**Vertical press-fit backplane header, 4 pairs x 6 columns**

**Who needs it**
- Makers of routers, switches and servers. Line cards plug into it on the backplane and carry fast paired signals.
- 500,000 a year. A middle-priced product.

**What it must fit**
- *Our existing receptacle.* Six columns, 1.8 mm apart. Each runs signal, signal, ground, four times over, at steps of 1.3, 1.2 and 1.2 mm; every second column is reversed.
- It takes blades 0.2 mm thick, up to 0.6 mm wide for signals and 0.8 mm for grounds.
- Its body is 16.6 mm wide and 10.7 mm long. The outer contacts lie 1.0 mm from side A and 2.0 mm from side B.
- Side A has grooves 1.2 mm wide and 0.6 mm deep at columns 1, 3 and 5. Side B has a keyway 1.4 mm wide and 1.0 mm deep between columns 2 and 3, and its foot is bevelled 0.3 x 1.5 mm.
- Seated, it stops 0.2 mm above the header's floor and touches the blades 2 mm above it.
- *Backplane.* 2 mm thick or more, plated holes of 0.40 to 0.50 mm, joints to IEC 60352-5. The hole pattern looks the same turned half round.
- *Next header.* Every 10.8 mm, with no column lost.

**Targets**
- At most 21.5 mm wide and 12 mm above the board
- Accepts a receptacle 0.5 mm off towards either side
- Stops a reversed receptacle 1 mm or more above the contacts
- Grounds connect 0.8 mm or more before signals; signal wipe 1.5 mm or more
- Walls 1 mm or more above all contacts, bearing a 20 N outward push near the top
- Bears seating at 15 N a contact
- Holds 150 N against withdrawal; the receptacle drags 0.7 N a contact
- 1 A a contact, 48 V, 500 V test
- -40 to +105 °C, flame class V0, 200 matings
- Way round visible from above
- Replaceable without heat

**Our shop**
- Connector maker. No punch or die web slimmer than 0.8 of the strip's thickness. No placing of contacts by hand.

The designer's answer:

**What the numbers ask for**

Six columns of twelve make 72 contacts: 48 signals and 24 grounds. Mating takes 72 x 0.7 = 50 N. Seating takes 72 x 15 = 1,080 N, so the press sizes the floor, not the card. At 500,000 headers a year there are 36 million contacts, so each must come off a reel and go in by machine.

**Open ends, two walls**

The end column's centre is 0.9 mm from the boundary with the next header, and the receptacle fills that half pitch. An end wall has no room. The shroud is therefore a floor with two walls, 10.7 mm long, which leaves 0.1 mm between headers.

The walls stand 17.0 mm apart, 0.2 mm clear of the receptacle on each side; beside the sloping root of one wall, 0.14 mm is left. They are 1.0 and 1.2 mm thick low down and thin slightly upwards with the draft. The width limit would allow over 2 mm, but such walls would cool much more slowly than the 1.5 mm floor and pull it out of flat.

**Heights, from the floor up**

All heights here are above the board, with the floor's top at 2.0 mm.

- **Signal tips at 6.4.** The receptacle touches at 4.0, so there is 2.4 mm of blade above that point. The coined tip uses 0.34 mm, which leaves about 2.0 mm of full-thickness wipe.
- **Ground tips at 7.5**, so grounds lead by 1.1 mm.
- **Wall tops at 10.6.** The upper 0.8 mm is bevelled 0.4 mm back, which with the play catches a receptacle 0.6 mm off. Then 2.3 mm of straight wall guides it before it meets a blade.

**Stopping a reversed receptacle**

Three stepped ribs on the thinner wall run in the receptacle's grooves. Alone, they aren't enough: with the side play, the bevelled foot of a reversed receptacle could slip past both steps and reach the grounds. A square-topped rib on the other wall, in line with the keyway, stops it at 9.0.

The header itself can still be pressed in the wrong way round, because the hole pattern allows it. A round-bottomed V notch and a cut corner in one wall show the way round to the operator and the camera.

**Main choices**

| Question | Option | Verdict |
|---|---|---|
| Tail | Solid pin | Must exceed 0.50 mm to grip the largest hole, so the smallest must stretch by over 0.10 mm. Loses |
| | Slotted, springy eye | The eye closes and spares the copper. Chosen |
| Holding contacts | Moulded in | The mould waits while 72 contacts are loaded and must seal round every tail. Loses |
| | Pressed into slots | Runs apart from the mould, but needs slots true to 0.02 mm. Chosen |
| Seating | Press on the shroud | Only the barbs and dimples would drive the tails. Loses |
| | Press on contact shoulders | Force goes straight down each contact. Chosen |
| Floor support | Side rails only | Too much bending, see below. Loses |
| | Rails, feet and pads between tails | Short load paths. Chosen |

**A floor to bear the press**

Friction in the holes takes roughly 250 N of the 1,080 N once the header is down. On rails alone, the other 830 N acts over a 16.5 mm span. Even with the edges held, 830 x 16.5 / 12 = 1,140 N·mm on a 10.7 x 1.5 mm section (4.0 mm³) gives 285 MPa, more than glass-filled PPS can be trusted with.

So twenty pads, 1.0 x 0.8 mm, stand between the columns, four in each gap. If they took the whole 1,080 N, they would average 1,080 / 16 = 68 MPa. The slotted floor's bending between them is still to be worked out. Their edges stay 0.5 mm from the hole centres. Between the columns the floor is cored to 1.2 mm, close to the walls' thickness.

**The eye**

The strip is 0.2 mm thick, as the receptacle asks. The slimmest web the die can cut is 0.16 mm, and that sets the two beams. The eye is 0.56 mm wide round a 0.24 mm slot. Allowing for its rounded edges, it closes 0.07 mm in the largest hole and 0.17 mm in the smallest, so the slot never shuts. The tail reaches 1.7 mm into the board, within the thinnest backplane's 2 mm.

I estimate 5 to 8 N a beam. At a friction of 0.3, two beams hold 3 to 5 N, or at least 216 N for 72 contacts. The beams take a permanent set, with an estimated strain of 11% in the smallest hole; sections of first pieces must confirm that they don't crack.

**Shank and shoulders**

Each slot is 0.62 x 0.23 mm, so the eye passes through from above. Barbs 0.68 and 0.70 mm wide bite its ends. A dimple makes the shank 0.26 mm thick, 0.03 mm tight, and wedges it against the back wall that sets the column's position.

Shoulders reach 0.2 mm beyond each side of the blade and stand 0.1 mm proud of the floor. A tool that clears the blade by 0.1 mm presses on 2 x 0.1 x 0.2 = 0.04 mm², or 375 MPa, against a yield of about 560.

Blades are 0.5 mm wide for signals and 0.7 mm for grounds. This leaves 0.2 mm between signal and ground shoulders. The widest blades the receptacle takes would leave 0.1 mm.

**Materials and processes**

| Piece | Count | Material | Process | What it asks of the shape |
|---|---|---|---|---|
| Shroud | 1 | PPS, 40% glass | Two-plate injection mould, parted at the walls' lower edge | 0.5° draft on tall faces, no undercuts, all stand-offs in one mould half |
| Signal contact | 48 | Phosphor bronze | Stamped from reel, coined, plated | Webs of 0.16 mm or more |
| Ground contact | 24 | Phosphor bronze | The same, in a second die | Same tail and shank |

PPS with glass is V0 and stays stiff at 105 °C. LCP would fill the thin webs more easily, but its weld lines are weak, and every slot makes one where barbs bite. Gold goes on the blades only, with tin on the tails. No parts are bought in.

**Order of assembly**

1. Nest the shroud, located by its notch.
2. Cut the signals from the reel and press them in from above.
3. Press in the taller grounds the same way.
4. Level all the contacts with a stepped tool.

**Check against the brief**

| Target | Verdict |
|---|---|
| Fit to receptacle, 10.8 mm pitch | Met: 0.14 mm or more of side play, 0.1 mm on each flank of the stepped ribs, 10.7 mm long |
| 21.5 mm wide, 12 mm high | Met: 19.2 and 10.6 mm |
| Receptacle 0.5 mm off | Met: 0.6 mm |
| Reversed receptacle | Met: stops 1.5 mm above the grounds |
| Grounds first; wipe | Met: 1.1 mm; about 2.0 mm |
| Walls above contacts | Met: 3.1 mm, 1.6 mm at the notch's inner bevel |
| 20 N on a wall | Not shown yet. At mid-length, where the whole wall shares the load, 20 x 7.8 = 156 N·mm on 1.78 mm³ is about 90 MPa, against a tensile strength of roughly 190 MPa at room temperature. At the ends less of the wall helps: the peak there must be worked out before release. To be tested at the ends and at 105 °C |
| 15 N seating | To be tested. About 11 N reaches each signal's 0.056 mm² seat: 200 MPa, which may dent the plastic. The press should stop on height |
| 150 N hold; IEC 60352-5 | To be tested; 216 N estimated |
| 1 A | To be tested. The neck is only 0.056 mm², but at about 7 mΩ a contact makes 7 mW |
| 48 V, 500 V test | To be tested across the 0.2 mm gap |
| Temperature, V0, 200 matings | Material suits; to be tested |
| Way round visible | Met, but nothing blocks wrong pressing |
| Replaceable without heat | Planned by drawing contacts out singly with pliers: slow. The pull that frees barbs, dimple and tail, and how often a hole can be reused, are to be tested |
| Volume, no hand placing | No hand placing: met by reel and machine. Volume: the number of machines for 36 million contacts a year is still to be worked out from their rate |
| Middle price | Not costed |

design.py (build123d, millimetres) builds the pieces and their assembly, and ends with product, the parts list, where each made piece names the folder of its shop programs. Its other words: joins: how the copies of a body hold; order: each copy with the way it comes from, and how far; part_of: the larger machine; carries: the load of its use; yearly: how many are made in a year; spec: the ratings, loads, sizes and flows of such a product; tools: tool points with their payload.

FILE: design.py
"""Vertical press-fit backplane header: six columns of four differential pairs, a ground beside each pair."""
from math import cos, radians, tan

from build123d import *


# Contact field: a column runs from wall to wall, and every second one is turned end for end
COLUMNS, COLUMN_PITCH = 6, 1.8
PAIRS, PAIR_PITCH = 4, 3.7
SIGNAL_PITCH = 1.3
FIELD_X = -0.6  # off centre, so that the receptacle goes in one way round only

# Shroud; all heights are above the face of the backplane
END_GAP = 0.1  # to the next header on the same pitch
WIDTH, LENGTH, HEIGHT = 19.2, COLUMNS * COLUMN_PITCH - END_GAP, 10.6
DRAFT = 0.5  # on the tall faces
FLOOR_UNDER, FLOOR_TOP = 0.5, 2.0
WALL_UNDER = 0.8  # lower edge of the walls, where the mould parts
KEY_WALL, PLAIN_WALL = 1.0, 1.2  # between them goes the maker's own 1.8 pitch receptacle
LEAD_W, LEAD_H = 0.4, 0.8
ROOT_W, ROOT_H, CHANNEL_R = 0.4, 1.8, 0.3
KEY_Y = -COLUMN_PITCH  # notch and groove, behind the second column
NOTCH_W, NOTCH_DEPTH, NOTCH_FLANK, NOTCH_R = 2.2, 1.2, 30, 0.6
CORNER_CUT, KEY_BEVEL = 1.0, 0.3
GROOVE_W, GROOVE_DEPTH = 0.4, 0.3
RIB_W, RIB_R = 1.0, 0.25
RIB_STEPS = [(0.3, 9.1), (0.6, 7.9)]  # out from the wall, top
STOP_OUT, STOP_W, STOP_TOP = 0.8, 0.8, 9.0  # square-topped rib: stops a reversed receptacle 1.5 over the grounds
RAIL_X, RAIL_W = 8.5, 0.5  # stand-offs
FOOT_W = 0.8
CORING_W, CORING_L = 0.8, 14.0  # evens out the floor from below
PAD_L = 1.0  # stand-off pads across the coring, between the tails: they pass the seating force to the board
SLOT_W, SLOT_T = 0.62, 0.23  # the tail passes, barbs and dimple bite; the mould must hold both within 0.02
LEDGE, TROUGH_PLAY = 1.6, 0.1  # a trough along each column guides the shoulders and seats them on its bottom
TROUGH_LEAD = 0.15  # chamfer at its mouth

# Contacts
STRIP = 0.2
SIGNAL_W, SIGNAL_TOP = 0.5, 6.4
GROUND_W, GROUND_TOP = 0.7, 7.5  # taller: grounds make first and break last
TIP_CUT, TIP_LEAD = 0.06, 0.2
COIN_LAND, COIN_ANGLE = 0.08, 10  # tip and pilot point are coined to a wedge from both faces
SHOULDER, SHOULDER_TOP = 0.2, 2.1  # each side of the blade; proud of the floor, for the seating tool
SHANK_W, BARB_PITCH, BARB_BACK = 0.58, 0.4, 0.02
LOWER_BARB_W, UPPER_BARB_W = 0.68, 0.7  # the upper one is wider, to bite beyond the furrow of the lower
DIMPLE_D, DIMPLE_H, DIMPLE_Z = 0.25, 0.06, 1.1  # wedges the shank upright against the back wall of its slot
TAIL, NECK_W, NECK_TOP = 1.7, 0.3, 0.3
POINT_W, POINT_L, POINT_R = 0.14, 0.25, 0.08
# Press-fit zone of the IEC 60352-5 kind, for a plated hole of 0.40 to 0.50 finished: it closes 0.16 to 0.06
EYE_W, EYE_Z, EYE_R, EYE_FLANK = 0.56, -0.8, 1.5, 12  # as wide as the slimmest beams of a die need
BEAM_W, EYE_END_R = 0.16, 0.03  # two bowed beams round a slot that runs on until the tail clears the smallest hole
EYE_EDGE_R = 0.07  # the tail's edges are coined round, to spare the hole's copper
BLEND_R, EDGE_R = 0.4, 0.05

LEAN = tan(radians(DRAFT)) * (HEIGHT - FLOOR_TOP)
KEY_FACE, PLAIN_FACE = KEY_WALL - WIDTH / 2, WIDTH / 2 - PLAIN_WALL
SLOT_Y = (STRIP - SLOT_T) / 2  # a slot's back wall sets its contact on pitch
COIN_L = (STRIP - COIN_LAND) / 2 / tan(radians(COIN_ANGLE))
EYE_APEX = EYE_W / 2 - EYE_R + EYE_R / cos(radians(EYE_FLANK))  # where the straight flanks would meet
EYE_SLOPE = tan(radians(EYE_FLANK))
COLUMN_Y = [(c - (COLUMNS - 1) / 2) * COLUMN_PITCH for c in range(COLUMNS)]
GROUND_PITCH = (PAIR_PITCH - SIGNAL_PITCH) / 2
COLUMN_SPAN = PAIRS * PAIR_PITCH - GROUND_PITCH


def places(*offsets):
    """x, y of the contacts at these offsets in every signal-signal-ground group, column by column."""
    return [(FIELD_X + (-1) ** c * (p * PAIR_PITCH + offset - COLUMN_SPAN / 2), y)
            for c, y in enumerate(COLUMN_Y) for p in range(PAIRS) for offset in offsets]


SIGNALS = places(0, SIGNAL_PITCH)
GROUNDS = places(SIGNAL_PITCH + GROUND_PITCH)
SLOTS = [(x, y + SLOT_Y) for x, y in SIGNALS + GROUNDS]


def symmetric(edge):
    """The corners of an outline, from those of its right half."""
    return edge + [(-x, *rest) for x, *rest in reversed(edge)]


def notch(x, bevel=0):
    """Section at x of the round-bottomed V in the key wall."""
    with BuildSketch(Plane.YZ.offset(x)) as section:
        with Locations((KEY_Y, HEIGHT)):
            Trapezoid(NOTCH_W + 2 * bevel, NOTCH_DEPTH + bevel, 90 - NOTCH_FLANK,
                      rotation=180, align=(Align.CENTER, Align.MIN))
        fillet(section.vertices().group_by(Axis.Y)[0], NOTCH_R)
    return section.sketch


def corner(x, bevel=0):
    """Section at x of the corner that is cut off the key wall's front."""
    with BuildSketch(Plane.YZ.offset(x)) as section:
        with Locations((-LENGTH / 2, HEIGHT)):
            Polygon((0, 0), (0, -CORNER_CUT - bevel), (CORNER_CUT + bevel, 0), align=None)
    return section.sketch


def make_shroud():
    with BuildPart() as shroud:
        # Block, and the channel that leaves the floor and two walls with lead-ins
        with BuildSketch(Plane.XY.offset(WALL_UNDER)):
            Rectangle(WIDTH, LENGTH)
        extrude(amount=HEIGHT - WALL_UNDER, taper=DRAFT)
        with BuildSketch(Plane.XZ) as channel:
            Polygon((KEY_FACE, FLOOR_TOP), (PLAIN_FACE - ROOT_W, FLOOR_TOP), (PLAIN_FACE, FLOOR_TOP + ROOT_H),
                    (PLAIN_FACE + LEAN, HEIGHT - LEAD_H), (PLAIN_FACE + LEAN + LEAD_W, HEIGHT),
                    (KEY_FACE - LEAN - LEAD_W, HEIGHT), (KEY_FACE - LEAN, HEIGHT - LEAD_H), align=None)
            fillet(channel.vertices().sort_by(Axis.Y)[:-2], CHANNEL_R)
        extrude(amount=LENGTH, both=True, mode=Mode.SUBTRACT)

        # Underside: floor cored between the columns, two stand-off rails, a foot for each column, a pad beside each pair
        with BuildSketch(Plane.XY.offset(WALL_UNDER)):
            Rectangle(2 * RAIL_X, LENGTH)
            with Locations((FIELD_X, 0)), GridLocations(0, COLUMN_PITCH, 1, COLUMNS - 1):
                SlotOverall(CORING_L, CORING_W, mode=Mode.SUBTRACT)
        extrude(amount=FLOOR_UNDER - WALL_UNDER)
        with BuildSketch(Plane.XY.offset(WALL_UNDER)):
            with Locations((RAIL_X, 0)):
                Rectangle(RAIL_W, LENGTH)
            with Locations([(RAIL_X, y) for y in COLUMN_Y]):
                Rectangle(WIDTH / 2 - RAIL_X, FOOT_W, align=Align.MIN)
            mirror(about=Plane.YZ)  # the key wall's feet
            with Locations((FIELD_X, 0)), GridLocations(PAIR_PITCH, COLUMN_PITCH, PAIRS, COLUMNS - 1):
                Rectangle(PAD_L, CORING_W)
        extrude(amount=-WALL_UNDER)

        # Key wall: notch and cut corner, bevelled inside, and a stepped guide rib at every second column
        for cut in (notch, corner):
            loft([cut(-WIDTH / 2), cut(KEY_FACE - LEAD_W), cut(KEY_FACE, KEY_BEVEL)], ruled=True, mode=Mode.SUBTRACT)
        for out, top in RIB_STEPS:
            with BuildPart(mode=Mode.PRIVATE) as rib:
                with BuildSketch(Plane.XY.offset(FLOOR_TOP)):
                    Rectangle(out + KEY_WALL / 2, RIB_W, align=(Align.MAX, Align.CENTER))
                extrude(amount=top - FLOOR_TOP, taper=DRAFT)
                fillet(rib.edges().group_by(Axis.Z)[-1], RIB_R)
            with Locations([(KEY_FACE + out, y) for y in COLUMN_Y[::2]]):
                add(rib.part)

        # Plain wall: opposite the notch, the stop rib inside and an upright groove outside
        with BuildSketch(Plane.XY.offset(FLOOR_TOP)), Locations((PLAIN_FACE - STOP_OUT, KEY_Y)):
            Rectangle(STOP_OUT + PLAIN_WALL / 2, STOP_W, align=(Align.MIN, Align.CENTER))
        extrude(amount=STOP_TOP - FLOOR_TOP, taper=DRAFT)
        with BuildSketch(Plane.XY.offset(WALL_UNDER)):
            with Locations((WIDTH / 2, KEY_Y)):
                Rectangle(2 * GROOVE_DEPTH, GROOVE_W)
        extrude(amount=HEIGHT, both=True, taper=-DRAFT, mode=Mode.SUBTRACT)

        # A trough for each column, and a through slot for each contact
        half = [(SLOT_T / 2, LEDGE), (SLOT_T / 2, FLOOR_TOP - TROUGH_LEAD), (SLOT_T / 2 + TROUGH_LEAD, FLOOR_TOP)]
        with BuildSketch(Plane.YZ.offset(FIELD_X)), Locations([(y + SLOT_Y, 0) for y in COLUMN_Y]):
            Polygon(*symmetric(half), align=None)
        extrude(amount=(COLUMN_SPAN + GROUND_W + TROUGH_PLAY) / 2 + SHOULDER, both=True, mode=Mode.SUBTRACT)
        with BuildSketch(), Locations(SLOTS):
            Rectangle(SLOT_W, SLOT_T)
        extrude(amount=LEDGE, mode=Mode.SUBTRACT)
    return shroud.part


def tail_edge():
    """One edge of the tail from the pilot point up to the neck: x, z and the radius at each corner."""
    nose = POINT_L - TAIL
    return [(POINT_W / 2, -TAIL, POINT_R), (EYE_APEX - (EYE_Z - nose) * EYE_SLOPE, nose, BLEND_R), (EYE_APEX, EYE_Z, EYE_R),
            (NECK_W / 2, EYE_Z + (EYE_APEX - NECK_W / 2) / EYE_SLOPE, BLEND_R), (NECK_W / 2, NECK_TOP, 0)]


def body_edge(blade_w, top):
    """The same edge from the neck up to the tip: barbed shank, shoulder and blade."""
    shoulder = blade_w / 2 + SHOULDER
    neck = [(NECK_W / 2, NECK_TOP, 0), (NECK_W / 2, FLOOR_UNDER, BLEND_R)]
    barbs = [point for w, z in ((LOWER_BARB_W, LEDGE - 2 * BARB_PITCH), (UPPER_BARB_W, LEDGE - BARB_PITCH))
             for point in ((w / 2, z, 0), (SHANK_W / 2, z + BARB_BACK, 0))]
    seat = [(SHANK_W / 2, LEDGE, EDGE_R), (shoulder, LEDGE, 0), (shoulder, SHOULDER_TOP, 0)]
    blade = [(blade_w / 2, SHOULDER_TOP, EDGE_R), (blade_w / 2, top - TIP_LEAD, BLEND_R), (blade_w / 2 - TIP_CUT, top, EDGE_R)]
    return neck + barbs + seat + blade


def eye_slot():
    """The slot between the beams, one beam inside the tail's edge: x, z and the radius at each corner."""
    x = EYE_APEX - BEAM_W / cos(radians(EYE_FLANK))
    return [(0, EYE_Z - x / EYE_SLOPE, EYE_END_R), (x, EYE_Z, EYE_R - BEAM_W),
            (0, EYE_Z + x / EYE_SLOPE, EYE_END_R), (-x, EYE_Z, EYE_R - BEAM_W)]


def rounded(corners):
    """A polygon with each corner rounded to its own radius."""
    with BuildSketch() as flat:
        Polygon(*[(x, z) for x, z, _ in corners], align=None)
        for x, z, r in corners:
            if r:
                fillet(flat.vertices().sort_by_distance((x, z, 0))[0], r)
    return flat.sketch


def contact(blade_w, top):
    """A flat blade with a shoulder, a barbed shank and an eye-of-the-needle tail."""
    with BuildPart() as piece:
        # Tail with round edges, then the body above it
        with BuildSketch(Plane.XZ):
            add(rounded(symmetric(tail_edge())))
        extrude(amount=STRIP / 2, both=True)
        fillet((piece.edges() - piece.edges().filter_by(Axis.Y)).sort_by(Axis.Z)[:-2], EYE_EDGE_R)
        with BuildSketch(Plane.XZ):
            add(rounded(symmetric(body_edge(blade_w, top))))
        extrude(amount=STRIP / 2, both=True)
        with BuildSketch(Plane.XZ):
            add(rounded(eye_slot()))
        extrude(amount=STRIP, both=True, mode=Mode.SUBTRACT)

        # Wedges at the pilot point and the tip
        with BuildSketch(Plane.YZ):
            Polygon(*symmetric([(COIN_LAND / 2, -TAIL), (STRIP / 2, COIN_L - TAIL),
                                (STRIP / 2, top - COIN_L), (COIN_LAND / 2, top)]), align=None)
        extrude(amount=blade_w + SHOULDER, both=True, mode=Mode.INTERSECT)

        # Dimple on the front of the shank, and its hollow behind
        for face, mode in ((STRIP / 2, Mode.ADD), (-STRIP / 2, Mode.SUBTRACT)):
            with BuildSketch(Plane.XZ.offset(face)), Locations((0, DIMPLE_Z)):
                Circle(DIMPLE_D / 2 + DIMPLE_H)
            extrude(amount=DIMPLE_H, taper=45, mode=mode)
    return piece.part


def make_signal_contact():
    return contact(SIGNAL_W, SIGNAL_TOP)


def make_ground_contact():
    return contact(GROUND_W, GROUND_TOP)


if __name__ == "__main__":
    shroud, signal, ground = make_shroud(), make_signal_contact(), make_ground_contact()
    assembly = Compound(children=[
        Location((0, 0, TAIL)) * shroud,  # Shroud-1
        *[Location((x, y, TAIL)) * signal for x, y in SIGNALS],  # Signal contact
        *[Location((x, y, TAIL)) * ground for x, y in GROUNDS],  # Ground contact
    ])

SIGNAL_COPIES = [f"Signal contact-{n + 1}" for n in range(len(SIGNALS))]
GROUND_COPIES = [f"Ground contact-{n + 1}" for n in range(len(GROUNDS))]
CONTACT_COPIES = SIGNAL_COPIES + GROUND_COPIES
FIRST_CONTACTS = {SIGNAL_COPIES[0]: SIGNALS[0], GROUND_COPIES[0]: GROUNDS[0]}
CONTACT_AMPS, MATING_NEWTONS, SEATING_NEWTONS = 1, 0.7, 15  # for each contact
WALL_NEWTONS = 20  # a finger, or a card that comes in off centre

product = {
    "name": "Vertical backplane header, 4 pairs x 6 columns",
    "yearly": 500000,
    "pieces": {
        "Shroud": {"folder": "shroud", "material": "PPS-GF40", "finish": "#808080 plastic"},
        # Gold on the blades only: the tails are tinned
        "Signal contact": {"folder": "signal_contact", "material": "phosphor bronze", "finish": "gold"},
        "Ground contact": {"folder": "ground_contact", "material": "phosphor bronze", "finish": "gold"},
    },
    # The barbs bite the ends of the slots, the dimples their faces, and the shoulders seat in the troughs
    "joins": [[copy, "Shroud-1", "press"] for copy in CONTACT_COPIES],
    # A stitching machine cuts the contacts from their reels and presses them in one after another
    "order": [
        {"put": ["Shroud-1"]},
        {"put": SIGNAL_COPIES, "from": [0, 0, 1], "travel": HEIGHT + TAIL},
        {"put": GROUND_COPIES, "from": [0, 0, 1], "travel": HEIGHT + TAIL},
    ],
    "part_of": "backplane",  # in use it is held there by the friction of its tails
    "carries": [{"on": CONTACT_COPIES, "newtons": MATING_NEWTONS * len(CONTACT_COPIES)}],  # the receptacle going on
    "spec": {
        "size": [WIDTH, LENGTH, HEIGHT + TAIL],
        "grams": 1.3,
        "mates": [],  # the mating face and the footprint are the maker's own
        "amps": {copy: CONTACT_AMPS for copy in FIRST_CONTACTS},
        "loads": [*({"on": copy, "newtons": MATING_NEWTONS, "way": [0, 0, -1]} for copy in FIRST_CONTACTS),
                  *({"on": copy, "newtons": SEATING_NEWTONS, "way": [0, 0, -1], "at": [x, y, TAIL + SHOULDER_TOP]}
                    for copy, (x, y) in FIRST_CONTACTS.items()),
                  {"on": "Shroud-1", "newtons": WALL_NEWTONS, "way": [-1, 0, 0], "at": [KEY_FACE, 0, TAIL + HEIGHT - LEAD_H]}],
        # Repair only, on a dead backplane: pliers draw the contacts one by one, from the end column inward
        "swap": {"pull": [0, 0, 1], "grip": GROUND_COPIES[0], "tools": True},
    },
}
